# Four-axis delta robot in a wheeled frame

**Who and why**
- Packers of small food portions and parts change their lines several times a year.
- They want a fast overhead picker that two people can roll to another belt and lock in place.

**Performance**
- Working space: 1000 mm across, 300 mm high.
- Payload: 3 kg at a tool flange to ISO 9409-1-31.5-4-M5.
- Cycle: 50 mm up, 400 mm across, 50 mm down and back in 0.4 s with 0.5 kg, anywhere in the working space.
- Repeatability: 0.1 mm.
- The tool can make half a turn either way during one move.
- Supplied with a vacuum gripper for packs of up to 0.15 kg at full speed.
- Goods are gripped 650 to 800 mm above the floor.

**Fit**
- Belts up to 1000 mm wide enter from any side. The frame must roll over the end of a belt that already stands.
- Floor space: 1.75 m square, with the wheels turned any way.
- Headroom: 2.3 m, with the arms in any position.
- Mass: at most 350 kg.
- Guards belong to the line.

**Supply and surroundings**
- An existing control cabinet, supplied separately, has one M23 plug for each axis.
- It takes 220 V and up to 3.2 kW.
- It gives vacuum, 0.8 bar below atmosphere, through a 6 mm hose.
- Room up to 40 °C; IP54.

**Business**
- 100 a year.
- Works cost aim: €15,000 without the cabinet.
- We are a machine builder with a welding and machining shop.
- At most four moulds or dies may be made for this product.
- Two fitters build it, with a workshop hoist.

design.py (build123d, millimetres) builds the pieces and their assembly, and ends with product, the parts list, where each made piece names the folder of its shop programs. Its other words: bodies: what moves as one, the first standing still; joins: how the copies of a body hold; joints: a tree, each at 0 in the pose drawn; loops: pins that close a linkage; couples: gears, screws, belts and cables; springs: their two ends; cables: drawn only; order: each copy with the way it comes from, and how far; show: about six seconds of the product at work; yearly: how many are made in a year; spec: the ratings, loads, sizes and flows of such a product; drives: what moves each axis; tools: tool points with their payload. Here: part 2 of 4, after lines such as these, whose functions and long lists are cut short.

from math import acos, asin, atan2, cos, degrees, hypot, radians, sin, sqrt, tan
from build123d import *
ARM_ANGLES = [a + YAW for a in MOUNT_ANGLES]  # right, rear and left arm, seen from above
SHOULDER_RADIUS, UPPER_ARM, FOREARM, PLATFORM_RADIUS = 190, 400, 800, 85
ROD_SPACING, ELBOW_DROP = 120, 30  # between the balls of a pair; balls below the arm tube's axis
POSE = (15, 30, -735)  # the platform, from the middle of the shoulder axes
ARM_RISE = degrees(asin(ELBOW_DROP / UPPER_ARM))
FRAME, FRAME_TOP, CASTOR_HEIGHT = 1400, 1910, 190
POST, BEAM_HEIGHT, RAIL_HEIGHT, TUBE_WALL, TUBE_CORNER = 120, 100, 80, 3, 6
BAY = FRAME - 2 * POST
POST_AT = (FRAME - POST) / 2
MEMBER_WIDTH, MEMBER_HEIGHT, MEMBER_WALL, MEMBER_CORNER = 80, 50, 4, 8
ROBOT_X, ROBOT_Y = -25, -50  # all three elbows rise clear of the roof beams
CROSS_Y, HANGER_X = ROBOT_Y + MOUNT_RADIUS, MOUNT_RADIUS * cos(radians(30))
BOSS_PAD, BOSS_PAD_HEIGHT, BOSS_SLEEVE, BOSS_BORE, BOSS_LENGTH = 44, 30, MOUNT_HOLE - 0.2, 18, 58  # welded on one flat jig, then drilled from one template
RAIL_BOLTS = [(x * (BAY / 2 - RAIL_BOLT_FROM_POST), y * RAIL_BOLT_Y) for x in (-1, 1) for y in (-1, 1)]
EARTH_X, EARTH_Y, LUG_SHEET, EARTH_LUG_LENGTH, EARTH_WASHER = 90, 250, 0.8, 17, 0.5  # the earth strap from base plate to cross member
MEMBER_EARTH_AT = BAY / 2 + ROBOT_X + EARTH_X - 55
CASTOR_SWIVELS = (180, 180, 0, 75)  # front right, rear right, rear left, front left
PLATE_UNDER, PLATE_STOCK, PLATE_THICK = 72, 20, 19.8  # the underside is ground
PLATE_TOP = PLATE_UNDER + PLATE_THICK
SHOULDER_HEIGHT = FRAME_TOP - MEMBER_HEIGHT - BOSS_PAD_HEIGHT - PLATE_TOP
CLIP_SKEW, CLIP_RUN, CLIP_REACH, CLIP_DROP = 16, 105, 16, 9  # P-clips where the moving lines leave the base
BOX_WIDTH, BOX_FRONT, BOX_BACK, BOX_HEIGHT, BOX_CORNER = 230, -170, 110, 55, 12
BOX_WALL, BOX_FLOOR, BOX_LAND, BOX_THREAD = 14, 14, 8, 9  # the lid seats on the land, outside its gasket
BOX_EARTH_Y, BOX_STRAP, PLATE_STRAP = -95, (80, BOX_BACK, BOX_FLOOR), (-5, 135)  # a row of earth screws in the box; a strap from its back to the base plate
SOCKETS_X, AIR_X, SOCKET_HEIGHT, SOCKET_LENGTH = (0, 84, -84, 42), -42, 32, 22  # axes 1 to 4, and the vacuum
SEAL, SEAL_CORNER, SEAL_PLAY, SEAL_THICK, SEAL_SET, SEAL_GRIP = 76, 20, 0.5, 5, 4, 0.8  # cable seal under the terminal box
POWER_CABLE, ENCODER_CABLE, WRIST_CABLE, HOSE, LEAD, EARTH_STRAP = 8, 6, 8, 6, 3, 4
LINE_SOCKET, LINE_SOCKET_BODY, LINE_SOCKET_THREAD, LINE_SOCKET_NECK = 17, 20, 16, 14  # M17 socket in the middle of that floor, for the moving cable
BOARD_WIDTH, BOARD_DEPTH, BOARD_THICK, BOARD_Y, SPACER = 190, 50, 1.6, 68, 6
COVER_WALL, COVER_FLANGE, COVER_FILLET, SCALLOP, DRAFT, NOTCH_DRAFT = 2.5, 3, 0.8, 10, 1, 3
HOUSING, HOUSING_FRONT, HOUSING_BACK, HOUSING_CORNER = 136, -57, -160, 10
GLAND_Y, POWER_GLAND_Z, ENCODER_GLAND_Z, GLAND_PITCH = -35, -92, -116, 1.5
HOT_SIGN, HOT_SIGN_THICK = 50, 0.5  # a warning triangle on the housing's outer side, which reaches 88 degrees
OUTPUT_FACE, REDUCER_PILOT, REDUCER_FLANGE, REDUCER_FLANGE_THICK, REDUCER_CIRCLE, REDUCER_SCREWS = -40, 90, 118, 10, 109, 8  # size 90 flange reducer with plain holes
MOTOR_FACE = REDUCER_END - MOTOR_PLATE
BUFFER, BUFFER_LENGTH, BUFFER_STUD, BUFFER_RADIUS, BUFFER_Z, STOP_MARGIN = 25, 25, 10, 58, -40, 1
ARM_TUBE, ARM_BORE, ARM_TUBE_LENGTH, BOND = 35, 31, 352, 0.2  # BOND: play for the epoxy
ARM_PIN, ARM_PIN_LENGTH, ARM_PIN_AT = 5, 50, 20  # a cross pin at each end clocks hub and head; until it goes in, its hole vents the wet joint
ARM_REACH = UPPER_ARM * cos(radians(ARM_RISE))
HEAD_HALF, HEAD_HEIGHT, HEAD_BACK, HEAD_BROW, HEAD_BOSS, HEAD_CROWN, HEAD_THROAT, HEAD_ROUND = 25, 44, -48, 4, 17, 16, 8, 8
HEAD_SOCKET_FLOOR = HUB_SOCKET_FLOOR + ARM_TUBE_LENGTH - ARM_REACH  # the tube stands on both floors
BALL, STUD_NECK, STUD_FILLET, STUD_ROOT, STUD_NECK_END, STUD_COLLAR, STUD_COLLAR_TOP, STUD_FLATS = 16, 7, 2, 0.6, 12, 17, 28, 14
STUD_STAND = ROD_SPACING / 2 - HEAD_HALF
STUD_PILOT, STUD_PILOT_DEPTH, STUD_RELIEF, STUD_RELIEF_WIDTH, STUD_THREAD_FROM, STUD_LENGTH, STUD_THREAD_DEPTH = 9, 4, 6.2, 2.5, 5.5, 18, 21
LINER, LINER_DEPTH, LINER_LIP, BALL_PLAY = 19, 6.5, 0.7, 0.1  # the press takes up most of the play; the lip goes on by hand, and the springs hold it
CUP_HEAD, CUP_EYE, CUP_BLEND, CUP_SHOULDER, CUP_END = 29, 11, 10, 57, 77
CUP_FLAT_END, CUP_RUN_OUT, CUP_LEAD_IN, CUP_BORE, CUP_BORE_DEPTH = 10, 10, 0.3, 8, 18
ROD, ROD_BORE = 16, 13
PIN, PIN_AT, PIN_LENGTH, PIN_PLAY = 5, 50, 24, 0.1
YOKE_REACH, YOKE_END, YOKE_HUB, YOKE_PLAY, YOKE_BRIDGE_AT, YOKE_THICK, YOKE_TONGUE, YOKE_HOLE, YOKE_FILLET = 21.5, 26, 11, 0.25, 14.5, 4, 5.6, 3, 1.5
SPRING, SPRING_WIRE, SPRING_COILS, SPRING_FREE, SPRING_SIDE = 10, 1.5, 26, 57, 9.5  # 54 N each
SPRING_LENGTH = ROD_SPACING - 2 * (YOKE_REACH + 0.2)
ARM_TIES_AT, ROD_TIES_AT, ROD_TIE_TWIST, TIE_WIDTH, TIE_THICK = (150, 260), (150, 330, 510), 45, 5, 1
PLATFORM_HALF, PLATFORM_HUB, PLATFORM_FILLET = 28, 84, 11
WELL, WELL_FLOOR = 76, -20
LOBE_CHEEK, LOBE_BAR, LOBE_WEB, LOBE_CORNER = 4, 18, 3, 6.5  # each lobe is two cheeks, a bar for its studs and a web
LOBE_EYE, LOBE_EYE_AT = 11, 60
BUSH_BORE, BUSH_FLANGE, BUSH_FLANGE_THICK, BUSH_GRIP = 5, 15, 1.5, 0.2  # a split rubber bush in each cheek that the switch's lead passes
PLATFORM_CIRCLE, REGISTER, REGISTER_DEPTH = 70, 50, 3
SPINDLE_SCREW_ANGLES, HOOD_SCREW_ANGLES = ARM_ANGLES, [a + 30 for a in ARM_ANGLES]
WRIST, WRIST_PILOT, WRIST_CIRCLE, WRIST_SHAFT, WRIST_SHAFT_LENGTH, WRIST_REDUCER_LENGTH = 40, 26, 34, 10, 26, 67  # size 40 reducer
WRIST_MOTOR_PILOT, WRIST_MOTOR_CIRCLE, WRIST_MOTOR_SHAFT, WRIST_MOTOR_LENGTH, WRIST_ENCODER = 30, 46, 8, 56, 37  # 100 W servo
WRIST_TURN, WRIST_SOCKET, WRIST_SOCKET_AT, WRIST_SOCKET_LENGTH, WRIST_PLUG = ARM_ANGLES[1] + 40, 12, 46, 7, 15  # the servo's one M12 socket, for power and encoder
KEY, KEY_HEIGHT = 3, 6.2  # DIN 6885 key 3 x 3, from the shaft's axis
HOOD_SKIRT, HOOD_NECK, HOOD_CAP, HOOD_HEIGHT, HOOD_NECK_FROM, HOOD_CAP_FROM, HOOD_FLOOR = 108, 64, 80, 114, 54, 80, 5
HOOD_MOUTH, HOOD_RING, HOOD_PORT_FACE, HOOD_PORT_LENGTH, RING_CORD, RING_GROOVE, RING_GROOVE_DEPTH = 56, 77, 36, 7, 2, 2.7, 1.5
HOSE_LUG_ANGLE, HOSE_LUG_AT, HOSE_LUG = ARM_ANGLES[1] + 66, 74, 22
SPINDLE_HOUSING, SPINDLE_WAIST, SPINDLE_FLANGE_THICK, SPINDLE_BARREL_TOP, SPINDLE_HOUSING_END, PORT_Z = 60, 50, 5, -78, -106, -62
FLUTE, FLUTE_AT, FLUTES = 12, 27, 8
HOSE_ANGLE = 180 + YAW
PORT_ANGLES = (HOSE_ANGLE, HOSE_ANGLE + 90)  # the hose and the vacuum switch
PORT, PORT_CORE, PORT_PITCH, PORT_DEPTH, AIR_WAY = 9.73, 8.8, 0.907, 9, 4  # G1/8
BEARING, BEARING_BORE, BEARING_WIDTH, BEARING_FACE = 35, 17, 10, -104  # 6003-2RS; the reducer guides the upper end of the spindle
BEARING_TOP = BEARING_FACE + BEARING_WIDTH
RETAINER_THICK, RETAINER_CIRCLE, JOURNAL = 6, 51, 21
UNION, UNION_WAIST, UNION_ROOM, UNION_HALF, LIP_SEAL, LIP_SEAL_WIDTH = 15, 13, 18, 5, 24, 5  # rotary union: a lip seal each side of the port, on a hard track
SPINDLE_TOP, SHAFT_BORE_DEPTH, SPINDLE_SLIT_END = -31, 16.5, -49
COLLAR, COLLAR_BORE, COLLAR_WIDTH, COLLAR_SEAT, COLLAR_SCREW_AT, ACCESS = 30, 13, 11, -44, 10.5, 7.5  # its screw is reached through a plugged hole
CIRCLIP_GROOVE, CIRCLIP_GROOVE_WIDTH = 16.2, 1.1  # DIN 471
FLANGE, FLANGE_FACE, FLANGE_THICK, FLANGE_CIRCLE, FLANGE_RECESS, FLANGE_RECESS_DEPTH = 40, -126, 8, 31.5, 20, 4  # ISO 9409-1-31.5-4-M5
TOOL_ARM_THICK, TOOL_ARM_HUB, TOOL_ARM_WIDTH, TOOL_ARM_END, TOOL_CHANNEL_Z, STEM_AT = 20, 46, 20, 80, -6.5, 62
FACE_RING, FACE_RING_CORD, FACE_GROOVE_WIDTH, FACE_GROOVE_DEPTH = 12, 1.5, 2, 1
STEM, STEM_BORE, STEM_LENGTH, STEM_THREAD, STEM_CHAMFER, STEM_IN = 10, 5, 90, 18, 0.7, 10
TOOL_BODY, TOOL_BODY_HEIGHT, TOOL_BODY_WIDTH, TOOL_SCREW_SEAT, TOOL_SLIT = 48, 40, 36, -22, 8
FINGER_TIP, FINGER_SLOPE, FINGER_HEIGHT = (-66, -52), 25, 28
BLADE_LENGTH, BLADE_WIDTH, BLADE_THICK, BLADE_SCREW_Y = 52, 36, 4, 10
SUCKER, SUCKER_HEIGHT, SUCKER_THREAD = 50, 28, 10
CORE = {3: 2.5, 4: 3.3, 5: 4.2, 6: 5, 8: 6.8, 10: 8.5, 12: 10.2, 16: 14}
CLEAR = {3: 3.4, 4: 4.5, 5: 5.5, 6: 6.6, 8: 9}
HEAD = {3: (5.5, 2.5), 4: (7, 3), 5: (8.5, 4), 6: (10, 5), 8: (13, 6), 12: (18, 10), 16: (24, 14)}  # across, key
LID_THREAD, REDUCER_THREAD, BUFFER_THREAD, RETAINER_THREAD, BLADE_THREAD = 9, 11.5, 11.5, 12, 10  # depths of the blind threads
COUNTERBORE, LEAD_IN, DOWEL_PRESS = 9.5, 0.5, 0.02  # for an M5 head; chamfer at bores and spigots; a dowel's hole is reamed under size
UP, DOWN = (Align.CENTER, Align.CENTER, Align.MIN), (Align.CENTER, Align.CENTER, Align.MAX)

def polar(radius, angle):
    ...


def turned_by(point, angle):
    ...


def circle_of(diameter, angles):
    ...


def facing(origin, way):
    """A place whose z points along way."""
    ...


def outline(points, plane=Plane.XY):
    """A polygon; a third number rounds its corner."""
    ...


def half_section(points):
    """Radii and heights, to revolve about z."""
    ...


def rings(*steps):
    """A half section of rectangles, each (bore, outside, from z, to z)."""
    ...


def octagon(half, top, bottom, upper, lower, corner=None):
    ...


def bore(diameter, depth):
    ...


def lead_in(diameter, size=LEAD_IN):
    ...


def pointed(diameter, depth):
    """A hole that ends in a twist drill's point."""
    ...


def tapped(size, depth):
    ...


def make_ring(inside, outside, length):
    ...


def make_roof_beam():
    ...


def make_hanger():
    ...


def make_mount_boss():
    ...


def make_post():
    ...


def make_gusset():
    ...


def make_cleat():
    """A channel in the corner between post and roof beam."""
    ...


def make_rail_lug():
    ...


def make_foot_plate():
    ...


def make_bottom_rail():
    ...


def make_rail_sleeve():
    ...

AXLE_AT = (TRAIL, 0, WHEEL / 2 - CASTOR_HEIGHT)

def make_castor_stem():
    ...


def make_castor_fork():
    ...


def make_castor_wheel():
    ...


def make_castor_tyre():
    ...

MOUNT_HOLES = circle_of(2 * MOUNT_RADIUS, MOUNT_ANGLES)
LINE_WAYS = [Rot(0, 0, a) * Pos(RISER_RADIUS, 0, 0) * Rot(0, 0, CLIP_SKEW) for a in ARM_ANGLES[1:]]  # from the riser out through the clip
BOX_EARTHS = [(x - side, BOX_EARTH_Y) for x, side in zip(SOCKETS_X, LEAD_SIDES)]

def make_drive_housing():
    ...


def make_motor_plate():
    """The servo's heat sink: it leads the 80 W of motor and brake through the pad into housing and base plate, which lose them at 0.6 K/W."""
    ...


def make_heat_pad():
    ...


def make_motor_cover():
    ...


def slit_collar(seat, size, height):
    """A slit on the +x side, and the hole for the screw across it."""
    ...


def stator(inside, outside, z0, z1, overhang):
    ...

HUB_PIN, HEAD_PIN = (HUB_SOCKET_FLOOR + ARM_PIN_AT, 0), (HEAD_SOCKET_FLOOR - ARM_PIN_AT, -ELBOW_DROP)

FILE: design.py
def head_outline():
    top, under = -ELBOW_DROP - HEAD_HEIGHT / 2, HEAD_HEIGHT / 2 - ELBOW_DROP
    boss = under + HEAD_THROAT + 1
    touch = degrees(atan2(top - boss, HEAD_BROW) + acos(HEAD_BOSS / hypot(HEAD_BROW, top - boss)))
    with BuildSketch() as flat:
        with BuildLine():
            chin = CenterArc((0, boss), HEAD_BOSS, touch, 180 - touch)
            Polyline(chin @ 1, (-HEAD_BOSS, under), (HEAD_BACK, under), (HEAD_BACK, top), (HEAD_BROW, top), chin @ 0)
        make_face()
        fillet(flat.vertices().sort_by_distance((HEAD_BROW, top, 0))[0], HEAD_CROWN)
        fillet(flat.vertices().sort_by_distance((-HEAD_BOSS, under, 0))[0], HEAD_THROAT)
    return flat.face()


def stud_seat():
    bore(STUD_PILOT, STUD_PILOT_DEPTH)
    lead_in(STUD_PILOT)
    bore(8, STUD_THREAD_DEPTH)
    bore(CORE[8], HEAD_HALF)


def make_elbow_head():
    """Its origin lies between its two balls."""
    with BuildPart() as head:
        extrude(head_outline(), HEAD_HALF, both=True)
        for side in (0, -1):
            fillet([e for e in head.faces().sort_by(Axis.Z)[side].edges() if e.center().X > HEAD_BACK + 1], HEAD_ROUND)
        with Locations(facing((HEAD_BACK, -ELBOW_DROP, 0), (-1, 0, 0))):
            bore(ARM_TUBE + BOND, HEAD_SOCKET_FLOOR - HEAD_BACK)
            lead_in(ARM_TUBE + BOND)
        with Locations(*[facing((0, 0, s * HEAD_HALF), (0, 0, s)) for s in (1, -1)]):
            stud_seat()
        with Locations((*HEAD_PIN, HEAD_HALF)):
            bore(ARM_PIN - DOWEL_PRESS, 2 * HEAD_HALF)
    return head.part


# ================================================================ ball joints and forearms
STUD_NECK_TOP, STUD_PILOT_END = sqrt(BALL**2 - STUD_NECK**2) / 2, STUD_RELIEF_WIDTH - STUD_THREAD_FROM - STUD_STAND
STUD_SHANK = [(STUD_NECK / 2, -STUD_NECK_TOP), (STUD_NECK / 2, -STUD_NECK_END), (5.5, 3 - STUD_COLLAR_TOP), (STUD_COLLAR / 2, -STUD_COLLAR_TOP), (STUD_COLLAR / 2, -STUD_STAND),
              (STUD_PILOT / 2 - 0.015, -STUD_STAND), (STUD_PILOT / 2 - 0.015, STUD_PILOT_END), (STUD_RELIEF / 2, STUD_PILOT_END), (STUD_RELIEF / 2, -STUD_STAND - STUD_THREAD_FROM), (4, -STUD_STAND - STUD_THREAD_FROM),
              (4, 1 - STUD_STAND - STUD_LENGTH), (3, -STUD_STAND - STUD_LENGTH), (0, -STUD_STAND - STUD_LENGTH)]


def stud_section():
    with BuildSketch() as section:
        with BuildLine():
            ThreePointArc((0, BALL / 2), (BALL / 2, 0), STUD_SHANK[0])
            Polyline(*STUD_SHANK, (0, BALL / 2))
        make_face()
        for corner, radius in ((STUD_SHANK[0], STUD_FILLET), (STUD_SHANK[5], STUD_ROOT)):
            fillet(section.vertices().sort_by_distance((*corner, 0))[0], radius)
    return section.face()


def make_ball_stud():
    with BuildPart() as stud:
        revolve(Plane.XZ * stud_section())
        with Locations((0, 0, -STUD_STAND)), PolarLocations(STUD_FLATS / 2 + 2, 2):
            Box(4, STUD_COLLAR, STUD_STAND - STUD_NECK_END, align=UP, mode=Mode.SUBTRACT)
    return stud.part


CUP_SPIGOT = ROD_BORE - BOND
CUP_SHANK = [(ROD / 2, -sqrt(CUP_HEAD**2 - ROD**2) / 2), (ROD / 2, -CUP_SHOULDER), (CUP_SPIGOT / 2, -CUP_SHOULDER),
             (CUP_SPIGOT / 2, LEAD_IN - CUP_END), (CUP_SPIGOT / 2 - LEAD_IN, -CUP_END), (0, -CUP_END)]


def make_cup():
    """A rod end, open toward -y, with the ball's centre at its origin."""
    with BuildPart() as cup:
        with BuildSketch(Plane.XZ) as section:
            with BuildLine():
                ThreePointArc((0, CUP_HEAD / 2), (CUP_HEAD / 2, 0), CUP_SHANK[0])
                Polyline(*CUP_SHANK, (0, CUP_HEAD / 2))
            make_face()
            fillet(section.vertices().sort_by_distance((*CUP_SHANK[0], 0))[0], CUP_BLEND)
        revolve()
        end = -CUP_FLAT_END - CUP_RUN_OUT
        extrude(outline([(0, CUP_HEAD), (0, end, CUP_RUN_OUT), (-CUP_HEAD, end), (-CUP_HEAD, CUP_HEAD)], Plane.YZ), CUP_HEAD, both=True, mode=Mode.SUBTRACT)
        with Locations(facing((0, 0, 0), (0, -1, 0))):
            bore(LINER, LINER_DEPTH)
            lead_in(LINER, CUP_LEAD_IN)
            bore(CUP_EYE, CUP_HEAD)
        with Locations(facing((0, 0, -CUP_END), (0, 0, -1))):
            bore(CUP_BORE, CUP_BORE_DEPTH)
        with Locations(facing((ROD / 2, 0, -PIN_AT), (1, 0, 0))):
            bore(PIN - DOWEL_PRESS, ROD)
            lead_in(PIN - DOWEL_PRESS, LEAD_IN)
    return cup.part


LINER_OUTSIDE = LINER + 0.08  # pressed into the cup; the springs keep it on the floor


def make_liner():
    with BuildPart() as liner:
        revolve(half_section([(0, -LINER_DEPTH), (LINER_OUTSIDE / 2 - LEAD_IN, -LINER_DEPTH), (LINER_OUTSIDE / 2, LEAD_IN - LINER_DEPTH), (LINER_OUTSIDE / 2, LINER_LIP), (0, LINER_LIP)]))
        Sphere((BALL + BALL_PLAY) / 2, mode=Mode.SUBTRACT)
    return liner.part


YOKE_EYES, YOKE_HALF = [(x, -YOKE_REACH) for x in (SPRING_SIDE, -SPRING_SIDE)], SPRING_SIDE + YOKE_TONGUE / 2
YOKE_SWING = degrees(acos(ROD / 2 / hypot(YOKE_BRIDGE_AT, YOKE_THICK / 2)) - atan2(YOKE_THICK / 2, YOKE_BRIDGE_AT))  # then its bridge meets the cup


def yoke_blank():
    """As moulded: two ears astride the cup, a bridge, and a tongue for each spring. It parts at z = 0."""
    hub, half, ear, tongue = YOKE_HUB / 2, YOKE_THICK / 2, ROD / 2 + YOKE_PLAY, YOKE_HALF - YOKE_TONGUE
    side = [(ear, -YOKE_BRIDGE_AT, YOKE_FILLET), (ear, YOKE_HUB), (YOKE_HALF, YOKE_HUB), (YOKE_HALF, -YOKE_END, YOKE_FILLET), (tongue, -YOKE_END, YOKE_FILLET), (tongue, -YOKE_BRIDGE_AT - YOKE_THICK, YOKE_FILLET)]
    touch = degrees(atan2(half, -YOKE_BRIDGE_AT) - acos(hub / hypot(half, YOKE_BRIDGE_AT)))
    with BuildPart() as blank:
        extrude(outline(side + [(-p[0], *p[1:]) for p in reversed(side)]), -hub - 1, taper=DRAFT)
        mirror(about=Plane.XY)
        with BuildSketch(Plane.YZ):
            with BuildLine():
                nose = CenterArc((0, 0), hub, -touch, 2 * touch)
                Polyline(nose @ 1, (-YOKE_BRIDGE_AT, half), (-YOKE_END - 1, half), (-YOKE_END - 1, -half), (-YOKE_BRIDGE_AT, -half), nose @ 0)
            make_face()
        extrude(amount=YOKE_HALF + 1, both=True, mode=Mode.INTERSECT)
    return blank.part


def make_spring_yoke():
    """Rocks on the cup's pin, so that the hooks lie still; the springs pull inboard of the rod's axis, which turns a spun rod back."""
    with BuildPart() as yoke:
        add(yoke_blank())
        with Locations(facing((YOKE_HALF, 0, 0), (1, 0, 0))):
            bore(PIN + PIN_PLAY, 2 * YOKE_HALF)
        with Locations(Pos(0, 0, YOKE_THICK / 2)), Locations(*YOKE_EYES):
            bore(YOKE_HOLE, YOKE_THICK)
    return yoke.part


def make_spring():
    return make_ring(SPRING - 2 * SPRING_WIRE, SPRING, SPRING_LENGTH)


def tie_reach(tube):
    """From a tube's axis to the line that is tied to it."""
    return tube / 2 + TIE_THICK + WRIST_CABLE / 2 + 0.5


def make_tie(tube):
    """The small loop is drawn open; it is pulled tight on its cable or hose"""
    with BuildPart() as tie:
        with BuildSketch():
            for grow, mode in ((TIE_THICK, Mode.ADD), (0, Mode.SUBTRACT)):
                Circle(tube / 2 + grow, mode=mode)
                with Locations((tie_reach(tube), 0)):
                    Circle(WRIST_CABLE / 2 + 0.5 + grow, mode=mode)
        extrude(amount=TIE_WIDTH / 2, both=True)
    return tie.part


# ================================================================ platform and axis 4
SPINDLE_SCREWS, HOOD_SCREWS = circle_of(PLATFORM_CIRCLE, SPINDLE_SCREW_ANGLES), circle_of(PLATFORM_CIRCLE, HOOD_SCREW_ANGLES)
WRIST_HOLES, WRIST_MOTOR_HOLES = circle_of(WRIST_CIRCLE, range(45, 360, 90)), circle_of(WRIST_MOTOR_CIRCLE, range(45, 360, 90))
WRIST_SCREWS = [turned_by(hole, WRIST_TURN) for hole in WRIST_HOLES]
RETAINER_SCREWS = circle_of(RETAINER_CIRCLE, [HOSE_ANGLE + a for a in range(45, 360, 90)])
FLANGE_SCREWS, FLANGE_DOWEL = circle_of(FLANGE_CIRCLE, range(45, 360, 90)), (-FLANGE_CIRCLE / 2, 0)
LOBE_TIP = PLATFORM_RADIUS + PLATFORM_HALF
LOBE_PLACES = [Rot(0, 0, a) * Pos(PLATFORM_RADIUS, 0, 0) * Rot(-90, 0, 0) for a in ARM_ANGLES]  # z along each pair of balls


def platform_outline():
    with BuildSketch() as flat:
        Circle(PLATFORM_HUB / 2)
        with PolarLocations(LOBE_TIP / 2, 3, ARM_ANGLES[0]):
            Rectangle(LOBE_TIP, 2 * HEAD_HALF)
        fillet([v for v in flat.vertices() if abs(hypot(v.X, v.Y) - PLATFORM_HUB / 2) < 0.1 and abs(v.Y) > 0.1], PLATFORM_FILLET)
    return flat.face()


def lobe_pocket_outline(start, end):
    """Between the cheeks, outside the hub."""
    with BuildSketch() as flat:
        with Locations((start, 0)):
            Rectangle(end - start, 2 * (HEAD_HALF - LOBE_CHEEK), align=(Align.MIN, Align.CENTER))
        Circle(PLATFORM_HUB / 2, mode=Mode.SUBTRACT)
        fillet([v for v in flat.vertices() if abs(v.Y) > 1], LOBE_CORNER)
    return flat.face()


LOBE_OPEN, BAR_HALF = LOBE_TIP + LOBE_CORNER, LOBE_BAR / 2
LOBE_POCKETS = {1: [(PLATFORM_HUB / 4, LOBE_OPEN, BAR_HALF), (PLATFORM_RADIUS + BAR_HALF, LOBE_OPEN, -0.5)],  # from above and from below: start, end and floor
                -1: [(PLATFORM_HUB / 4, LOBE_OPEN, -BAR_HALF), (PLATFORM_RADIUS + BAR_HALF, LOBE_OPEN, 0.5), (PLATFORM_HUB / 4, PLATFORM_RADIUS - BAR_HALF, BAR_HALF - LOBE_WEB)]}


def make_platform():
    with BuildPart() as platform:
        extrude(platform_outline(), PLATFORM_HALF, both=True)
        for a, lobe in zip(ARM_ANGLES, LOBE_PLACES):
            with BuildSketch(Plane(lobe)):
                Rectangle(2 * PLATFORM_HALF, 4 * PLATFORM_HALF, align=(Align.MIN, Align.CENTER))
                Circle(PLATFORM_HALF, mode=Mode.SUBTRACT)
            extrude(amount=HEAD_HALF + 1, both=True, mode=Mode.SUBTRACT)
            for side in (1, -1):
                for start, end, floor in LOBE_POCKETS[side]:
                    extrude(Rot(0, 0, a) * Pos(0, 0, floor) * lobe_pocket_outline(start, end), 2 * PLATFORM_HALF, dir=(0, 0, side), mode=Mode.SUBTRACT)
                with Locations(lobe * facing((0, 0, side * HEAD_HALF), (0, 0, side))):
                    stud_seat()
            with Locations(lobe * Pos(LOBE_EYE_AT - PLATFORM_RADIUS, 0, HEAD_HALF)):
                bore(LOBE_EYE, 2 * HEAD_HALF)
        with Locations((0, 0, PLATFORM_HALF)):
            bore(WELL, PLATFORM_HALF - WELL_FLOOR)
            bore(WRIST_PILOT, 2 * PLATFORM_HALF)  # H7
            for size, places in ((CLEAR[4], WRIST_SCREWS + HOOD_SCREWS), (5, SPINDLE_SCREWS)):
                with Locations(*places):
                    bore(size, 2 * PLATFORM_HALF)
        with Locations(facing((0, 0, -PLATFORM_HALF), (0, 0, -1))):
            bore(REGISTER, REGISTER_DEPTH)
            lead_in(REGISTER)
    return platform.part


def hood_profile(inset=0):
    cap, neck = HOOD_CAP / 2 - inset, HOOD_NECK / 2 - inset
    skirt = [(HOOD_SKIRT / 2 - 2 * inset, HOOD_FLOOR), (neck, HOOD_NECK_FROM - inset / 4, 30 + inset)]
    foot = [(0, 0), (HOOD_MOUTH / 2, 0), (HOOD_MOUTH / 2, HOOD_FLOOR)] if inset else [(0, 0), (HOOD_SKIRT / 2, 0)]
    return foot + skirt + [(neck, HOOD_CAP_FROM - 4 + inset / 2), (cap, HOOD_CAP_FROM + 4 + inset / 2, 8 - inset), (cap, HOOD_HEIGHT - inset, 8 - inset), (0, HOOD_HEIGHT - inset)]


HOOD_PORT_Z = WELL_FLOOR + WRIST_REDUCER_LENGTH + WRIST_SOCKET_AT - PLATFORM_HALF
HOOD_PORT = Rot(0, 0, WRIST_TURN) * Pos(HOOD_PORT_FACE, 0, HOOD_PORT_Z) * Rot(0, 90, 0)


def make_hood():
    """Covers the servo of axis 4, whose plug goes in from outside through an O-ring; a lug holds the hose's union."""
    with BuildPart() as hood:
        revolve(half_section(hood_profile()))
        with Locations(HOOD_PORT):
            Cylinder(WRIST_PLUG / 2 + 4.5, 2 * HOOD_PORT_LENGTH, align=DOWN)
        with BuildSketch():
            with Locations(polar(HOSE_LUG_AT / 2, HOSE_LUG_ANGLE)):
                SlotCenterToCenter(HOSE_LUG_AT, HOSE_LUG, rotation=HOSE_LUG_ANGLE)
        extrude(amount=HOOD_FLOOR)
        revolve(half_section(hood_profile(COVER_WALL)), mode=Mode.SUBTRACT)
        with Locations((0, 0, HOOD_FLOOR - 1)), Locations(*HOOD_SCREWS):
            Cylinder(5.5, 9, align=UP)
        with Locations(*[facing((x, y, 0), (0, 0, -1)) for x, y in HOOD_SCREWS]):
            bore(5, 11)  # heat-set inserts
        revolve(rings((HOOD_RING, HOOD_RING + 2 * RING_GROOVE, 0, RING_GROOVE_DEPTH)), mode=Mode.SUBTRACT)
        with Locations(HOOD_PORT):
            bore(WRIST_PLUG + 0.6, 2 * HOOD_PORT_LENGTH)
            with Locations((0, 0, (RING_GROOVE - HOOD_PORT_LENGTH) / 2)):
                bore(WRIST_PLUG + 2 * RING_GROOVE_DEPTH + 0.3, RING_GROOVE)
        with Locations((*polar(HOSE_LUG_AT, HOSE_LUG_ANGLE), HOOD_FLOOR)):
            bore(12.4, HOOD_FLOOR)
    return hood.part


# The bought reducer of axis 4, up from its mounting face, and its servo, up from its flange
WRIST_RATIO, WRIST_CLAMP = 10, facing((8, -3, 56), (0, -1, 0))
WRIST_SOCKET_PLACE = Pos(WRIST / 2, 0, WRIST_SOCKET_AT) * Rot(0, 90, 0)


def make_wrist_reducer_housing():
    with BuildPart() as housing:
        revolve(rings((0, WRIST_PILOT - 0.02, -2, 0), (0, WRIST, 0, 39)))
        extrude(outline(octagon(WRIST / 2, -WRIST / 2, WRIST / 2, 3, 3), Plane.XY.offset(39)), WRIST_REDUCER_LENGTH - 39)
        revolve(rings((0, 12.1, -2, 2), (0, 24, 2, 20), (0, 35, 20, 39), (0, 20.1, 39, 50), (0, WRIST_MOTOR_PILOT, 50, WRIST_REDUCER_LENGTH)), mode=Mode.SUBTRACT)
        with Locations(*[facing((x, y, 0), (0, 0, -1)) for x, y in WRIST_HOLES]):
            bore(4, 8)
        with Locations((0, 0, WRIST_REDUCER_LENGTH)), Locations(*WRIST_MOTOR_HOLES):
            bore(4, 10)
        with Locations(WRIST_CLAMP):
            Cylinder(3.25, WRIST / 2, align=UP, mode=Mode.SUBTRACT)
    return housing.part


def make_wrist_reducer_output():
    with BuildPart() as output:
        revolve(rings((0, WRIST_SHAFT - 0.02, -WRIST_SHAFT_LENGTH, -3), (0, 12, -3, 20), (0, 33, 20, 26)))
        with Locations((0, 0, 26)), PolarLocations(9.6, 3):
            Cylinder(7.75, 11, align=UP)
        with Locations((0, 0, -6)):
            Box(KEY_HEIGHT, KEY - 0.02, 17, align=(Align.MIN, Align.CENTER, Align.MAX))
    return output.part


def make_wrist_reducer_input():
    with BuildPart() as hub:
        revolve(rings((0, 3.5, 26.1, 39), (0, 20, 39, 50.5), (0, 26, 50.5, 62)))
        with Locations((0, 0, WRIST_REDUCER_LENGTH)):
            bore(WRIST_MOTOR_SHAFT, 25)
        slit_collar(WRIST_CLAMP, 3, 12)
    return hub.part


def make_wrist_motor_housing():
    with BuildPart() as housing:
        extrude(outline(octagon(WRIST / 2, -WRIST / 2, WRIST / 2, 3, 3)), WRIST_MOTOR_LENGTH)
        with Locations((0, 0, 5)), PolarLocations(WRIST_MOTOR_CIRCLE / 2 + 1, 4, 45):
            Box(10, 20, WRIST_MOTOR_LENGTH, align=UP, mode=Mode.SUBTRACT)
        Cylinder(WRIST_MOTOR_PILOT / 2 - 0.02, 2.5, align=DOWN)
        with Locations(WRIST_SOCKET_PLACE):
            Cylinder(WRIST_SOCKET / 2, WRIST_SOCKET_LENGTH, align=UP)
        revolve(rings((0, WRIST_MOTOR_SHAFT + 0.1, -2.5, WRIST_MOTOR_LENGTH), (0, 36, 8, 50)), mode=Mode.SUBTRACT)
        with Locations((0, 0, 5)), Locations(*WRIST_MOTOR_HOLES):
            bore(CLEAR[4], 5)
    return housing.part


def make_wrist_motor_stator():
    return stator(19, 36, 14, 44, 5)


def make_wrist_motor_rotor():
    with BuildPart() as rotor:
        revolve(rings((0, WRIST_MOTOR_SHAFT, -25, 56), (0, 10, 8, 50), (0, 18, 14, 44), (0, 6, 56, 64)))
    return rotor.part


def make_wrist_encoder():
    with BuildPart() as encoder:
        revolve(half_section([(0, 22), (WRIST_ENCODER / 2, 22, 3), (WRIST_ENCODER / 2, 0), (3.1, 0), (3.1, 10), (0, 10)]))
    return encoder.part


SPINDLE_FLANGE_UNDER = -PLATFORM_HALF - SPINDLE_FLANGE_THICK
HOUSING_TOP, SPINDLE_SPIGOT = -PLATFORM_HALF + REGISTER_DEPTH - 0.4, REGISTER - 0.02
HEAD_ROOM, CLIP_ROOM = 43, 30  # for the reducer's screws and the collar; for the circlip
SEALS_TOP, SEALS_UNDER = PORT_Z + UNION_HALF + LIP_SEAL_WIDTH, PORT_Z - UNION_HALF - LIP_SEAL_WIDTH
FLUTE_ANGLES = [HOSE_ANGLE + 360 * (k + 0.5) / FLUTES for k in range(FLUTES)]
COLLAR_CLAMP = facing((COLLAR_SCREW_AT, -3, COLLAR_WIDTH / 2), (0, -1, 0))  # the seat of the collar's screw
COLLAR_PLACE = Pos(0, 0, COLLAR_SEAT)
ACCESS_WAY = COLLAR_PLACE * facing((COLLAR_SCREW_AT, -SPINDLE_WAIST / 2, COLLAR_WIDTH / 2), (0, -1, 0))


def make_spindle_housing():
    with BuildPart() as housing:
        revolve(rings((0, SPINDLE_HOUSING, SPINDLE_HOUSING_END, SPINDLE_BARREL_TOP), (0, SPINDLE_WAIST, SPINDLE_BARREL_TOP, SPINDLE_FLANGE_UNDER),
                      (0, PLATFORM_HUB, SPINDLE_FLANGE_UNDER, -PLATFORM_HALF), (0, SPINDLE_SPIGOT, -PLATFORM_HALF, HOUSING_TOP)))
        chamfer(housing.edges().group_by(Axis.Z)[-1], LEAD_IN)
        with BuildSketch(Plane.XY.offset(SPINDLE_HOUSING_END)):
            with PolarLocations(FLUTE_AT + FLUTE / 2, FLUTES, FLUTE_ANGLES[0]):
                SlotCenterToCenter(FLUTE, FLUTE)
        extrude(amount=SPINDLE_BARREL_TOP - SPINDLE_HOUSING_END, mode=Mode.SUBTRACT)
        revolve(rings((0, BEARING, SPINDLE_HOUSING_END, BEARING_TOP), (0, CLIP_ROOM, BEARING_TOP, SEALS_UNDER), (0, LIP_SEAL, SEALS_UNDER, PORT_Z - UNION_HALF), (0, UNION_ROOM, SEALS_UNDER, SEALS_TOP),
                      (0, LIP_SEAL, PORT_Z + UNION_HALF, SEALS_TOP), (0, HEAD_ROOM, SEALS_TOP, 0)), mode=Mode.SUBTRACT)
        for size, z, side in ((BEARING, SPINDLE_HOUSING_END, -1), (LIP_SEAL, SEALS_UNDER, -1), (LIP_SEAL, SEALS_TOP, 1)):
            with Locations(facing((0, 0, z), (0, 0, side))):
                lead_in(size)
        for size, places in ((CLEAR[5], SPINDLE_SCREWS), (CLEAR[4], HOOD_SCREWS)):
            with Locations((0, 0, -PLATFORM_HALF)), Locations(*places):
                bore(size, SPINDLE_FLANGE_THICK)
        with Locations(*[facing((x, y, SPINDLE_HOUSING_END), (0, 0, -1)) for x, y in RETAINER_SCREWS]):
            tapped(4, RETAINER_THREAD)
        with Locations(*[facing((*polar(SPINDLE_WAIST / 2, a), PORT_Z), (*polar(1, a), 0)) for a in PORT_ANGLES]):
            bore(PORT, PORT_DEPTH)
            pointed(PORT_CORE, PORT_DEPTH + 2)
            bore(AIR_WAY, SPINDLE_WAIST / 2)
        with Locations(ACCESS_WAY):
            bore(ACCESS, SPINDLE_WAIST / 2)
    return housing.part


RETAINER_END = SPINDLE_HOUSING_END - RETAINER_THICK
RETAINER_SPIGOT, RETAINER_TOP = BEARING - 0.1, SPINDLE_HOUSING_END - 0.3  # the flange stands clear, so that the spigot clamps the outer ring
RETAINER_BORE, TOOL_ZERO_DEPTH = JOURNAL + 1, 3.2


def make_retainer():
    """A 5 mm setting pin through the flange's dowel hole finds its blind hole when axis 4 stands at zero."""
    with BuildPart() as retainer:
        revolve(rings((RETAINER_BORE, SPINDLE_HOUSING, RETAINER_END, RETAINER_TOP), (CLIP_ROOM, RETAINER_SPIGOT, RETAINER_TOP, BEARING_FACE)))
        chamfer(retainer.edges().group_by(Axis.Z)[-1].sort_by(SortBy.RADIUS)[-1], LEAD_IN)
        with Locations((0, 0, SPINDLE_HOUSING_END)), Locations(*RETAINER_SCREWS):
            bore(CLEAR[4], RETAINER_THICK)
        with Locations(facing((*FLANGE_DOWEL, RETAINER_END), (0, 0, -1))):
            pointed(5, TOOL_ZERO_DEPTH)  # H7
    return retainer.part


BEARING_SEAT, BEARING_SEAT_TOP = BEARING_BORE + 0.01, BEARING_TOP + 4  # k5
JAWS, JAW_ROOT, TRACK_TOP, TRACK_END = COLLAR_BORE - 0.02, UNION - 1, SPINDLE_SLIT_END - 2, SEALS_UNDER - 4
SPINDLE_PROFILE = [(0, SPINDLE_TOP), (JAWS / 2 - 0.3, SPINDLE_TOP), (JAWS / 2, SPINDLE_TOP - 0.3), (JAWS / 2, COLLAR_SEAT), (JAW_ROOT / 2, COLLAR_SEAT), (JAW_ROOT / 2, SPINDLE_SLIT_END), (UNION / 2, TRACK_TOP),
                   (UNION / 2, TRACK_END), (BEARING_SEAT / 2, BEARING_SEAT_TOP), (BEARING_SEAT / 2, BEARING_FACE), (JOURNAL / 2, BEARING_FACE), (JOURNAL / 2, FLANGE_FACE + FLANGE_THICK, 1),
                   (FLANGE / 2, FLANGE_FACE + FLANGE_THICK), (FLANGE / 2, FLANGE_FACE), (0, FLANGE_FACE)]
UNION_RELIEF = [(UNION / 2, PORT_Z + UNION_HALF), (UNION_WAIST / 2, PORT_Z + UNION_HALF / 2), (UNION_WAIST / 2, PORT_Z - UNION_HALF / 2), (UNION / 2, PORT_Z - UNION_HALF)]  # keeps the lips off the cross hole
SPINDLE_AIR, SPINDLE_AIR_TOP = 7, PORT_Z + 3


def make_spindle():
    """The collar draws its slit end shut on the reducer's shaft, with the key in the slit. The vacuum comes in between the seals and leaves through the flange."""
    with BuildPart() as spindle:
        revolve(half_section(SPINDLE_PROFILE))
        revolve(half_section(UNION_RELIEF), mode=Mode.SUBTRACT)
        revolve(rings((CIRCLIP_GROOVE, JOURNAL, BEARING_TOP, BEARING_TOP + CIRCLIP_GROOVE_WIDTH)), mode=Mode.SUBTRACT)
        with Locations((0, 0, SPINDLE_TOP)):
            pointed(WRIST_SHAFT, SHAFT_BORE_DEPTH)
            lead_in(WRIST_SHAFT)
            Box(UNION, KEY, SPINDLE_TOP - SPINDLE_SLIT_END, align=DOWN, mode=Mode.SUBTRACT)
        with Locations(facing((UNION / 2, 0, PORT_Z), (1, 0, 0))):
            bore(AIR_WAY, UNION / 2)
        with Locations(facing((0, 0, FLANGE_FACE), (0, 0, -1))):
            bore(FLANGE_RECESS, FLANGE_RECESS_DEPTH)  # H7
            lead_in(FLANGE_RECESS)
            bore(PORT, FLANGE_RECESS_DEPTH + PORT_DEPTH)  # G1/8
            bore(PORT_CORE, FLANGE_RECESS_DEPTH + PORT_DEPTH + 3)
            bore(SPINDLE_AIR, SPINDLE_AIR_TOP - FLANGE_FACE)
        with Locations((0, 0, FLANGE_FACE + FLANGE_THICK)), Locations(*FLANGE_SCREWS, FLANGE_DOWEL):
            bore(5, FLANGE_THICK)
    return spindle.part


# ================================================================ tool
TOOL_SPIGOT, TOOL_SPIGOT_HEIGHT, TOOL_AIR, TOOL_AIR_FLOOR, PLUG_DEPTH, TOOL_DOWEL_DEPTH = FLANGE_RECESS - 0.05, FLANGE_RECESS_DEPTH - 0.2, 8, -11, 10, 8


def tool_arm_outline():
    with BuildSketch() as flat:
        Circle(TOOL_ARM_HUB / 2)
        Rectangle(TOOL_ARM_END, TOOL_ARM_WIDTH, align=(Align.MIN, Align.CENTER))
        fillet([v for v in flat.vertices() if 0 < v.X < TOOL_ARM_END and abs(v.Y) > 1], 8)
        fillet(flat.vertices().group_by(Axis.X)[-1], 3)
    return flat.face()

def make_tool_arm():
    with BuildPart() as arm:
        extrude(tool_arm_outline(), -TOOL_ARM_THICK)
        Cylinder(TOOL_SPIGOT / 2, TOOL_SPIGOT_HEIGHT, align=UP)
        chamfer(arm.edges().group_by(Axis.Z)[-1], LEAD_IN)
        revolve(rings((FACE_RING, FACE_RING + 2 * FACE_GROOVE_WIDTH, TOOL_SPIGOT_HEIGHT - FACE_GROOVE_DEPTH, TOOL_SPIGOT_HEIGHT), (0, TOOL_AIR, TOOL_AIR_FLOOR, TOOL_SPIGOT_HEIGHT)), mode=Mode.SUBTRACT)
        with Locations(*FLANGE_SCREWS):
            bore(CLEAR[5], TOOL_ARM_THICK)
        with Locations(FLANGE_DOWEL):
            bore(5 - DOWEL_PRESS, TOOL_ARM_THICK)
        with Locations(facing((TOOL_ARM_END, 0, TOOL_CHANNEL_Z), (1, 0, 0))):
            bore(8, PLUG_DEPTH)  # the air channel and its M8 plug
            bore(CORE[8], TOOL_ARM_END)
        with Locations(facing((STEM_AT, 0, -TOOL_ARM_THICK), (0, 0, -1))):
            bore(STEM, STEM_IN + 2)  # M10 x 1
            bore(STEM - 1, STEM_IN + 5)
    return arm.part


FINGER_WAY, FINGER_UP = Vector(*polar(1, 180 + FINGER_SLOPE)), Vector(*polar(1, 90 + FINGER_SLOPE))


def tool_body_outline():
    """Seen from the front: x, and the height."""
    half, tip = TOOL_BODY / 2, Vector(*FINGER_TIP)
    upper, lower = tip + FINGER_UP * FINGER_HEIGHT / 2, tip - FINGER_UP * FINGER_HEIGHT / 2
    return outline([(half, 0), (-half, 0), (-half, 12 - TOOL_BODY_HEIGHT, 7), (upper.X, upper.Y), (lower.X, lower.Y), (2 - half, -TOOL_BODY_HEIGHT, 7), (half, -TOOL_BODY_HEIGHT, 6)])


def slit_outline():
    with BuildSketch() as flat:
        with Locations((0, -TOOL_BODY_HEIGHT / 2)):
            SlotOverall(TOOL_BODY_HEIGHT - 10, TOOL_SLIT, rotation=90)
    return flat.face()


FINGER_FACE = Location(Plane((FINGER_TIP[0], 0, FINGER_TIP[1]), x_dir=(-FINGER_UP.X, 0, -FINGER_UP.Y), z_dir=(FINGER_WAY.X, 0, FINGER_WAY.Y)))
BLADE_SCREWS = [(0, -BLADE_SCREW_Y), (0, BLADE_SCREW_Y)]


def make_tool_body():
    with BuildPart() as body:
        extrude(Plane.XZ * tool_body_outline(), TOOL_BODY_WIDTH / 2, both=True)
        extrude(Plane.XZ * slit_outline(), TOOL_BODY_WIDTH / 2, both=True, mode=Mode.SUBTRACT)
        with Locations(*FLANGE_SCREWS):
            bore(CLEAR[5], TOOL_BODY_HEIGHT)
            with Locations((0, 0, TOOL_SCREW_SEAT)):
                bore(COUNTERBORE, TOOL_BODY_HEIGHT)
        with Locations(FLANGE_DOWEL):
            pointed(5, TOOL_DOWEL_DEPTH)
        with Locations(FINGER_FACE), Locations(*BLADE_SCREWS):
            tapped(4, BLADE_THREAD)
    return body.part


def blade_outline():
    top, half = -FINGER_HEIGHT / 2, BLADE_WIDTH / 2
    return outline([(top, -half, 2), (top + BLADE_LENGTH, -half, 8), (top + BLADE_LENGTH, half, 8), (top, half, 2)])


def make_blade():
    """A blunt paddle on the tool's finger."""
    with BuildPart() as blade:
        extrude(blade_outline(), BLADE_THICK)
        with Locations((0, 0, BLADE_THICK)), Locations(*BLADE_SCREWS):
            bore(CLEAR[4], BLADE_THICK)
    return blade.part


def make_stem():
    with BuildPart() as stem:
        revolve(rings((STEM_BORE, STEM, -STEM_LENGTH, 0)))  # M10 x 1 at both ends
        chamfer(stem.edges().filter_by(GeomType.CIRCLE).group_by(SortBy.RADIUS)[-1], STEM_CHAMFER)
    return stem.part


# ================================================================ bought parts
def make_cap_screw(size, length):
    across, key = HEAD[size]
    with BuildPart() as screw:
        revolve(half_section([(0, size), (across / 2 - size / 10, size), (across / 2, size * 0.9), (across / 2, 0), (size / 2, 0), (size / 2, 0.4 - length), (size / 2 - 0.4, -length), (0, -length)]))
        with BuildSketch(Plane.XY.offset(size)):
            RegularPolygon(key / 2, 6, major_radius=False)
        extrude(amount=-size * 0.55, mode=Mode.SUBTRACT)
    return screw.part


def make_set_screw(size, length):
    with BuildPart() as screw:
        Cylinder(size / 2, length, align=DOWN)
        with BuildSketch():
            RegularPolygon(size / 4, 6, major_radius=False)
        extrude(amount=-3, mode=Mode.SUBTRACT)
    return screw.part


def make_nut(size, flats, height, collar=0):
    with BuildPart() as nut:
        with BuildSketch():
            RegularPolygon(flats / 2, 6, major_radius=False)
        extrude(amount=height)
        if collar:
            Cylinder(flats / 2 - 0.6, height + collar, align=UP)
        Cylinder(size / 2, height + collar, align=UP, mode=Mode.SUBTRACT)
    return nut.part


def make_dowel(size, length):
    with BuildPart() as dowel:
        Cylinder(size / 2, length, align=UP)
        chamfer(dowel.edges().filter_by(GeomType.CIRCLE), size / 10)
    return dowel.part


def make_o_ring(inside, cord):
    with BuildPart() as ring:
        Torus((inside + cord) / 2, cord / 2)
    return ring.part


def make_shaft_seal(shaft, seat, width):
    """Drawn free: its rim presses into the seat, its lip onto the shaft; it is open toward -z."""
    rim, lip, wall = seat / 2 + 0.15, shaft / 2, (seat - shaft) / 8
    with BuildPart() as seal:
        revolve(half_section([(rim, 0), (rim, width), (lip + 0.5, width), (lip - 0.3 * wall, 2), (lip + 0.5, 0), (lip + 1.2 * wall, 0), (lip + 1.2 * wall, width - 2), (rim - wall, width - 2), (rim - wall, 0)]))
    return seal.part


def make_earth_lug():
    """A ring terminal; its wires leave along x."""
    with BuildPart() as lug:
        with BuildSketch():
            Circle(4)
            Rectangle(EARTH_LUG_LENGTH, 4, align=(Align.MIN, Align.CENTER))
        extrude(amount=LUG_SHEET)
        with Locations(facing((EARTH_LUG_LENGTH, 0, 3), (1, 0, 0))):
            Cylinder(3, 8, align=DOWN)
        Cylinder(4.3 / 2, LUG_SHEET, align=UP, mode=Mode.SUBTRACT)
    return lug.part


def make_insert():
    with BuildPart() as insert:
        revolve(rings((4, 5, -8, 0)))
    return insert.part


def make_gland(size, flats, height, way):
    with BuildPart() as gland:
        dome = flats * 0.56
        revolve(half_section([(way / 2, -8), (size / 2, -8), (size / 2, 0), (flats * 0.4, 0), (flats * 0.4, 5.5), (dome, 5.5), (dome, height - 6), (flats * 0.4, height), (way / 2, height)]))
        with BuildSketch():
            RegularPolygon(flats / 2, 6, major_radius=False)
            Circle(way / 2, mode=Mode.SUBTRACT)
        extrude(amount=3.5)
    return gland.part


def make_socket():
    with BuildPart() as socket:
        revolve(rings((0, 20, -9, 0), (0, 16, -SOCKET_LENGTH, -9), (0, 28, 4, 6), (19, 23, 6, 22), (0, 12, 6, 14)))
        with BuildSketch():
            RegularPolygon(12, 6, major_radius=False)
        extrude(amount=4)
    return socket.part


def make_air_union():
    with BuildPart() as union:
        with BuildSketch():
            RegularPolygon(7, 6, major_radius=False)
            Circle(HOSE / 2, mode=Mode.SUBTRACT)
        extrude(amount=5)
        revolve(rings((HOSE, 12, -10, 0), (HOSE, 10, -15, -10), (HOSE, 11, 5, 12)))
    return union.part


def make_line_socket():
    """Screws into its panel along -z."""
    with BuildPart() as socket:
        revolve(rings((0, 12, -13, -9), (0, LINE_SOCKET_THREAD, -9, 0), (0, LINE_SOCKET_BODY, 0, LINE_SOCKET_NECK), (0, LINE_SOCKET, LINE_SOCKET_NECK, LINE_SOCKET_NECK + PLUG_GRIP)))
    return socket.part


PLUG_GRIP, PLUG_OUTLET, LINE_PLUG_REACH, WRIST_PLUG_REACH, SWITCH_PLUG_LENGTH = 6, 28, 36, 31, 24


def make_angled_plug(body, thread, reach):
    """Its coupling sleeve screws onto the socket along -z; the cable leaves along -x."""
    outlet = WRIST_CABLE + 5
    with BuildPart() as plug:
        Cylinder(body / 2, reach + body / 2, align=UP)
        chamfer(plug.edges().filter_by(GeomType.CIRCLE), LEAD_IN)
        with Locations(facing((0, 0, reach), (-1, 0, 0))):
            Cylinder(outlet / 2, PLUG_OUTLET, align=UP)
        Cylinder(thread / 2, PLUG_GRIP, align=UP, mode=Mode.SUBTRACT)
    return plug.part


def make_switch_plug():
    with BuildPart() as plug:
        revolve(rings((8, 10, 0, PLUG_GRIP - 1), (0, 10, PLUG_GRIP - 1, SWITCH_PLUG_LENGTH - 8), (0, 6, SWITCH_PLUG_LENGTH - 8, SWITCH_PLUG_LENGTH)))
    return plug.part


def make_buffer():
    with BuildPart() as buffer:
        revolve(half_section([(0, -BUFFER_STUD), (3, -BUFFER_STUD), (3, 0), (BUFFER / 2, 0), (BUFFER / 2, BUFFER_LENGTH, 2), (0, BUFFER_LENGTH)]))
    return buffer.part


def make_collar():
    with BuildPart() as collar:
        revolve(rings((COLLAR_BORE, COLLAR, 0, COLLAR_WIDTH)))
        slit_collar(COLLAR_CLAMP, 4, COLLAR_WIDTH)
    return collar.part


def make_access_plug():
    with BuildPart() as plug:
        revolve(rings((0, ACCESS + 2, 0, 1), (ACCESS - 2.5, ACCESS + 0.2, -7, 0)))
    return plug.part


def make_lead_bush():
    with BuildPart() as bush:
        revolve(rings((BUSH_BORE, BUSH_FLANGE, 0, BUSH_FLANGE_THICK), (BUSH_BORE, LOBE_EYE + BUSH_GRIP, -LOBE_CHEEK, 0)))
    return bush.part


def make_hot_sign():
    with BuildPart() as sign:
        extrude(outline([(*polar(HOT_SIGN / sqrt(3), a), 4) for a in (90, 210, 330)]), HOT_SIGN_THICK)
    return sign.part


def make_p_clip(line):
    """Its foot lies on z = 0, and the line runs along x."""
    with BuildPart() as clip:
        with BuildSketch(Plane.YZ):
            with Locations((-7, 0)):
                Rectangle(CLIP_REACH + 7, 2, align=(Align.MIN, Align.MAX))
            with Locations((CLIP_REACH, -CLIP_DROP)):
                Circle(CLIP_DROP - 1)
                Circle(line / 2, mode=Mode.SUBTRACT)
        extrude(amount=6, both=True)
        bore(CLEAR[5], 2)
    return clip.part


def make_circlip():
    with BuildPart() as clip:
        revolve(rings((CIRCLIP_GROOVE, 20.8, 0, 1)))
        with Locations((-10.2, 0, 0)):
            Box(3.4, 7, 1, align=UP)
            Box(8, 2, 1, align=UP, mode=Mode.SUBTRACT)
    return clip.part


ELBOW_REACH = 15


def make_air_elbow():
    """The hose goes in along -x."""
    with BuildPart() as elbow:
        with BuildSketch(Plane.XY.offset(1)):
            RegularPolygon(6, 6, major_radius=False)
        extrude(amount=5)
        revolve(rings((0, PORT, -7, 1), (0, 11, 6, ELBOW_REACH + 6.5)))
        with Locations(facing((20, 0, ELBOW_REACH), (1, 0, 0))):
            Cylinder(6, 20, align=DOWN)
            bore(HOSE, 22)
        with Locations((0, 0, ELBOW_REACH)):
            bore(AIR_WAY, 30)
    return elbow.part


SWITCH, SWITCH_BACK, SWITCH_FRONT = 64, 18, 38
SWITCH_SOCKET = Pos(SWITCH / 2 + 1, 0, (SWITCH_BACK + SWITCH_FRONT) / 2) * Rot(0, 90, 0)


def make_vacuum_switch():
    with BuildPart() as switch:
        rim = SWITCH / 2
        revolve(half_section([(0, -7), (PORT / 2, -7), (PORT / 2, 1), (7, 1), (7, SWITCH_BACK), (rim, SWITCH_BACK), (rim, SWITCH_FRONT, 3), (rim - 5, SWITCH_FRONT), (rim - 6, SWITCH_FRONT - 2), (0, SWITCH_FRONT - 2)]))
        with BuildSketch(Plane.XY.offset(3)):
            RegularPolygon(7.5, 6, major_radius=False)
        extrude(amount=7)
        with Locations(SWITCH_SOCKET * Pos(0, 0, PLUG_GRIP - 1)):
            Cylinder(4, 8, align=DOWN)
    return switch.part


def make_sucker_fitting():
    with BuildPart() as fitting:
        with BuildSketch():
            RegularPolygon(8, 6, major_radius=False)
        extrude(amount=-12)
        revolve(rings((0, 12, -16, -12), (0, 16, -18, -16)))
        bore(STEM, SUCKER_THREAD)
        bore(STEM_BORE, 18)
    return fitting.part


def make_sucker():
    rim, end = SUCKER / 2, -SUCKER_HEIGHT - 12
    outside = [(6, -12), (rim - 2, -12), (rim, -17), (rim - 4, -23), (rim, -29), (rim - 4, -34), (rim, end)]
    inside = [(rim - 1.5, end), (rim - 7, -34), (rim - 3, -29), (rim - 7, -23), (rim - 4, -17.5), (9, -16), (6, -16)]
    with BuildPart() as sucker:
        revolve(half_section(outside + inside))
    return sucker.part


# ================================================================ places
def linkage(platform, angle):
    """The shoulder angle that puts the platform there."""
    out, side = turned_by(platform[:2], -angle)
    out, down = out + PLATFORM_RADIUS - SHOULDER_RADIUS, -platform[2]
    reach = hypot(out, down)
    return degrees(atan2(down, out) - acos((UPPER_ARM**2 + reach**2 + side**2 - FOREARM**2) / (2 * UPPER_ARM * reach)))


def point(place, *offset):
    return (place * Pos(*(offset or (0, 0, 0)))).position


def way(place, *direction):
    return point(place, *direction) - place.position


SAME, FLIP = Location(), Rot(180, 0, 0)
SIDES = [Rot(0, 0, 90 * k) for k in range(4)]  # front, right, rear, left
CORNERS = [side * Pos(POST_AT, -POST_AT, CASTOR_HEIGHT) for side in SIDES]
RAILS = [side * Pos(0, -POST_AT, CASTOR_HEIGHT + RAIL_HEIGHT / 2) for side in SIDES]
RAIL_BOLT_PLACES = [rail * Pos(x, y, 0) for rail in RAILS for x, y in RAIL_BOLTS]
ROOF_UNDER, MEMBER_Z = FRAME_TOP - BEAM_HEIGHT, FRAME_TOP - MEMBER_HEIGHT / 2
FORKS = [Pos(corner.position) * Rot(0, 0, swivel) for corner, swivel in zip(CORNERS, CASTOR_SWIVELS)]
WHEELS = [fork * Pos(*AXLE_AT) * Rot(90, 0, 0) for fork in FORKS]

BASE = Pos(ROBOT_X, ROBOT_Y, SHOULDER_HEIGHT)
PLATE, BOX = BASE * Pos(0, 0, PLATE_UNDER), BASE * Pos(0, 0, PLATE_TOP)
BOSSES = [BOX * Pos(x, y, BOSS_PAD_HEIGHT) for x, y in MOUNT_HOLES]
BOARD = BOX * Pos(0, BOARD_Y, BOX_FLOOR + SPACER)
EARTH_SEATS = [*[BOX * Pos(x, y, BOX_FLOOR) * Rot(0, 0, -90) for x, y in BOX_EARTHS], BOX * Location(Plane(BOX_STRAP, x_dir=(-1, 0, 0), z_dir=(0, 1, 0))), BOX * Pos(*PLATE_STRAP), BOX * Pos(EARTH_X, EARTH_Y) * Rot(0, 0, 180),
               Location(Plane((MEMBER_EARTH_AT - BAY / 2, CROSS_Y + MEMBER_WIDTH / 2, MEMBER_Z), x_dir=(-1, 0, 0), z_dir=(0, 1, 0)))]
EARTH_LUGS = [seat * Pos(0, 0, EARTH_WASHER) for seat in EARTH_SEATS]
LINE_SOCKET_PLACE = BOX * Rot(0, 0, ARM_ANGLES[1]) * Pos(0, 0, SEAL_SET) * Rot(0, 180, 0)
LINE_PLUG_PLACE = LINE_SOCKET_PLACE * Pos(0, 0, LINE_SOCKET_NECK)
SOCKETS = [BOX * Pos(x, BOX_FRONT, SOCKET_HEIGHT) * Rot(90, 0, 0) for x in (*SOCKETS_X, AIR_X)]
CLIPS = [PLATE * place * Pos(CLIP_RUN, -CLIP_REACH, 0) for place in LINE_WAYS]

SHOULDER_POSE = [linkage(POSE, a) for a in ARM_ANGLES]
DRIVES = [BASE * Rot(0, 0, a) * Pos(SHOULDER_RADIUS, 0, 0) * Rot(-90, 0, 0) for a in ARM_ANGLES]
REDUCERS, MOTORS = [d * Pos(0, 0, OUTPUT_FACE) * Rot(0, 0, 180) for d in DRIVES], [d * Pos(0, 0, MOTOR_FACE) for d in DRIVES]
ARMS = [d * Rot(0, 0, angle - ARM_RISE) for d, angle in zip(DRIVES, SHOULDER_POSE)]
HEADS = [arm * Pos(ARM_REACH, ELBOW_DROP, 0) for arm in ARMS]
PLATFORM = BASE * Pos(*POSE)
LOBES = [PLATFORM * place for place in LOBE_PLACES]
ELBOW_STUDS, PLATFORM_STUDS = ([p * turn * Pos(0, 0, ROD_SPACING / 2) for p in places for turn in (SAME, FLIP)] for places in (HEADS, LOBES))


def rod_place(elbow, stud):
    """From the elbow ball, with z up the rod and y out along the stud."""
    up = (elbow.position - stud.position).normalized()
    return Location(Plane(elbow.position, x_dir=way(elbow, 0, 0, 1).cross(up), z_dir=up))


RODS = [rod_place(*pair) for pair in zip(ELBOW_STUDS, PLATFORM_STUDS)]
CUPS = [rod * end for rod in RODS for end in (SAME, Pos(0, 0, -FOREARM) * Rot(0, 180, 0))]


def side_swing(platform, k):
    """How far the yokes of the k-th rod stand from square, with the platform there."""
    return degrees(asin(turned_by(platform[:2], -ARM_ANGLES[k // 2])[1] / FOREARM)) * (1 if k % 2 else -1)


YOKES = [rod * Pos(0, 0, z) * Rot(side_swing(POSE, k), 0, 0) for k, rod in enumerate(RODS) for z in (-PIN_AT, PIN_AT - FOREARM)]
HOOKS = [(k, point(YOKES[k], x, y, 0), point(YOKES[k + 2], -x, y, 0)) for k in range(12) if k % 4 < 2 for x, y in YOKE_EYES]


def spring_place(k, start, end):
    along = (end - start).normalized()
    return Location(Plane((start + end - along * SPRING_LENGTH) / 2, x_dir=way(YOKES[k], 0, 0, 1), z_dir=along))


# The cable of axis 4 goes down the rear arm and its left rod, the hose down the left arm and its rear rod.
CABLE_ROD, HOSE_ROD = 2, 5
ARM_TIES = [ARMS[k] * Pos(x, 0, 0) * Rot(0, turn, 0) for k, turns in ((1, (-90, -90)), (2, (-90, 90))) for x, turn in zip(ARM_TIES_AT, turns)]
ROD_TIES = {k: [RODS[k] * Pos(0, 0, -z) * Rot(0, 0, 90 + n * twist) for n, z in enumerate(ROD_TIES_AT)] for k, twist in ((CABLE_ROD, ROD_TIE_TWIST), (HOSE_ROD, -ROD_TIE_TWIST))}
WRIST_REDUCER = PLATFORM * Pos(0, 0, WELL_FLOOR) * Rot(0, 0, WRIST_TURN)
WRIST_MOTOR = WRIST_REDUCER * Pos(0, 0, WRIST_REDUCER_LENGTH)
HOOD = PLATFORM * Pos(0, 0, PLATFORM_HALF)
WRIST_PLUG_PLACE = WRIST_MOTOR * WRIST_SOCKET_PLACE * Pos(0, 0, WRIST_SOCKET_LENGTH - PLUG_GRIP)
HOSE_DROP = polar(HOSE_LUG_AT, HOSE_LUG_ANGLE)
HOSE_UNION = HOOD * Pos(*HOSE_DROP, HOOD_FLOOR)
ACCESS_PLACE = PLATFORM * ACCESS_WAY * Pos(0, 0, sqrt(SPINDLE_WAIST**2 / 4 - (COLLAR_SCREW_AT - ACCESS / 2 - 1) ** 2) - SPINDLE_WAIST / 2)
LIP_SEALS = [PLATFORM * Pos(0, 0, SEALS_TOP) * FLIP, PLATFORM * Pos(0, 0, SEALS_UNDER)]  # both lips face the outside air
HOSE_PORT, SWITCH_PORT = (PLATFORM * Rot(0, 0, a) * Pos(SPINDLE_WAIST / 2, 0, PORT_Z) * Rot(0, 90, 0) for a in PORT_ANGLES)
SWITCH_PLACE = SWITCH_PORT * Rot(0, 0, 180)
SWITCH_PLUG_PLACE = SWITCH_PLACE * SWITCH_SOCKET
BUSHES = [LOBES[2] * turn * Pos(LOBE_EYE_AT - PLATFORM_RADIUS, 0, HEAD_HALF) for turn in (SAME, FLIP)]
TOOL = PLATFORM * Pos(0, 0, FLANGE_FACE)
TOOL_BODY_PLACE = TOOL * Pos(0, 0, -TOOL_ARM_THICK)
STEM_PLACE = TOOL_BODY_PLACE * Pos(STEM_AT, 0, STEM_IN)
SUCKER_PLACE = STEM_PLACE * Pos(0, 0, SUCKER_THREAD - STEM_LENGTH)
GLANDS = [d * Pos(-HOUSING / 2, GLAND_Y, 0) * Rot(0, -90, 0) for d in DRIVES]

if __name__ == "__main__":
    beam, hanger, boss, post, gusset, cleat = make_roof_beam(), make_hanger(), make_mount_boss(), make_post(), make_gusset(), make_cleat()
    lug, foot, rail, sleeve = make_rail_lug(), make_foot_plate(), make_bottom_rail(), make_rail_sleeve()
    castor_stem, fork, wheel, tyre = make_castor_stem(), make_castor_fork(), make_castor_wheel(), make_castor_tyre()
    housing, motor_plate, heat_pad, cover = make_drive_housing(), make_motor_plate(), make_heat_pad(), make_motor_cover()
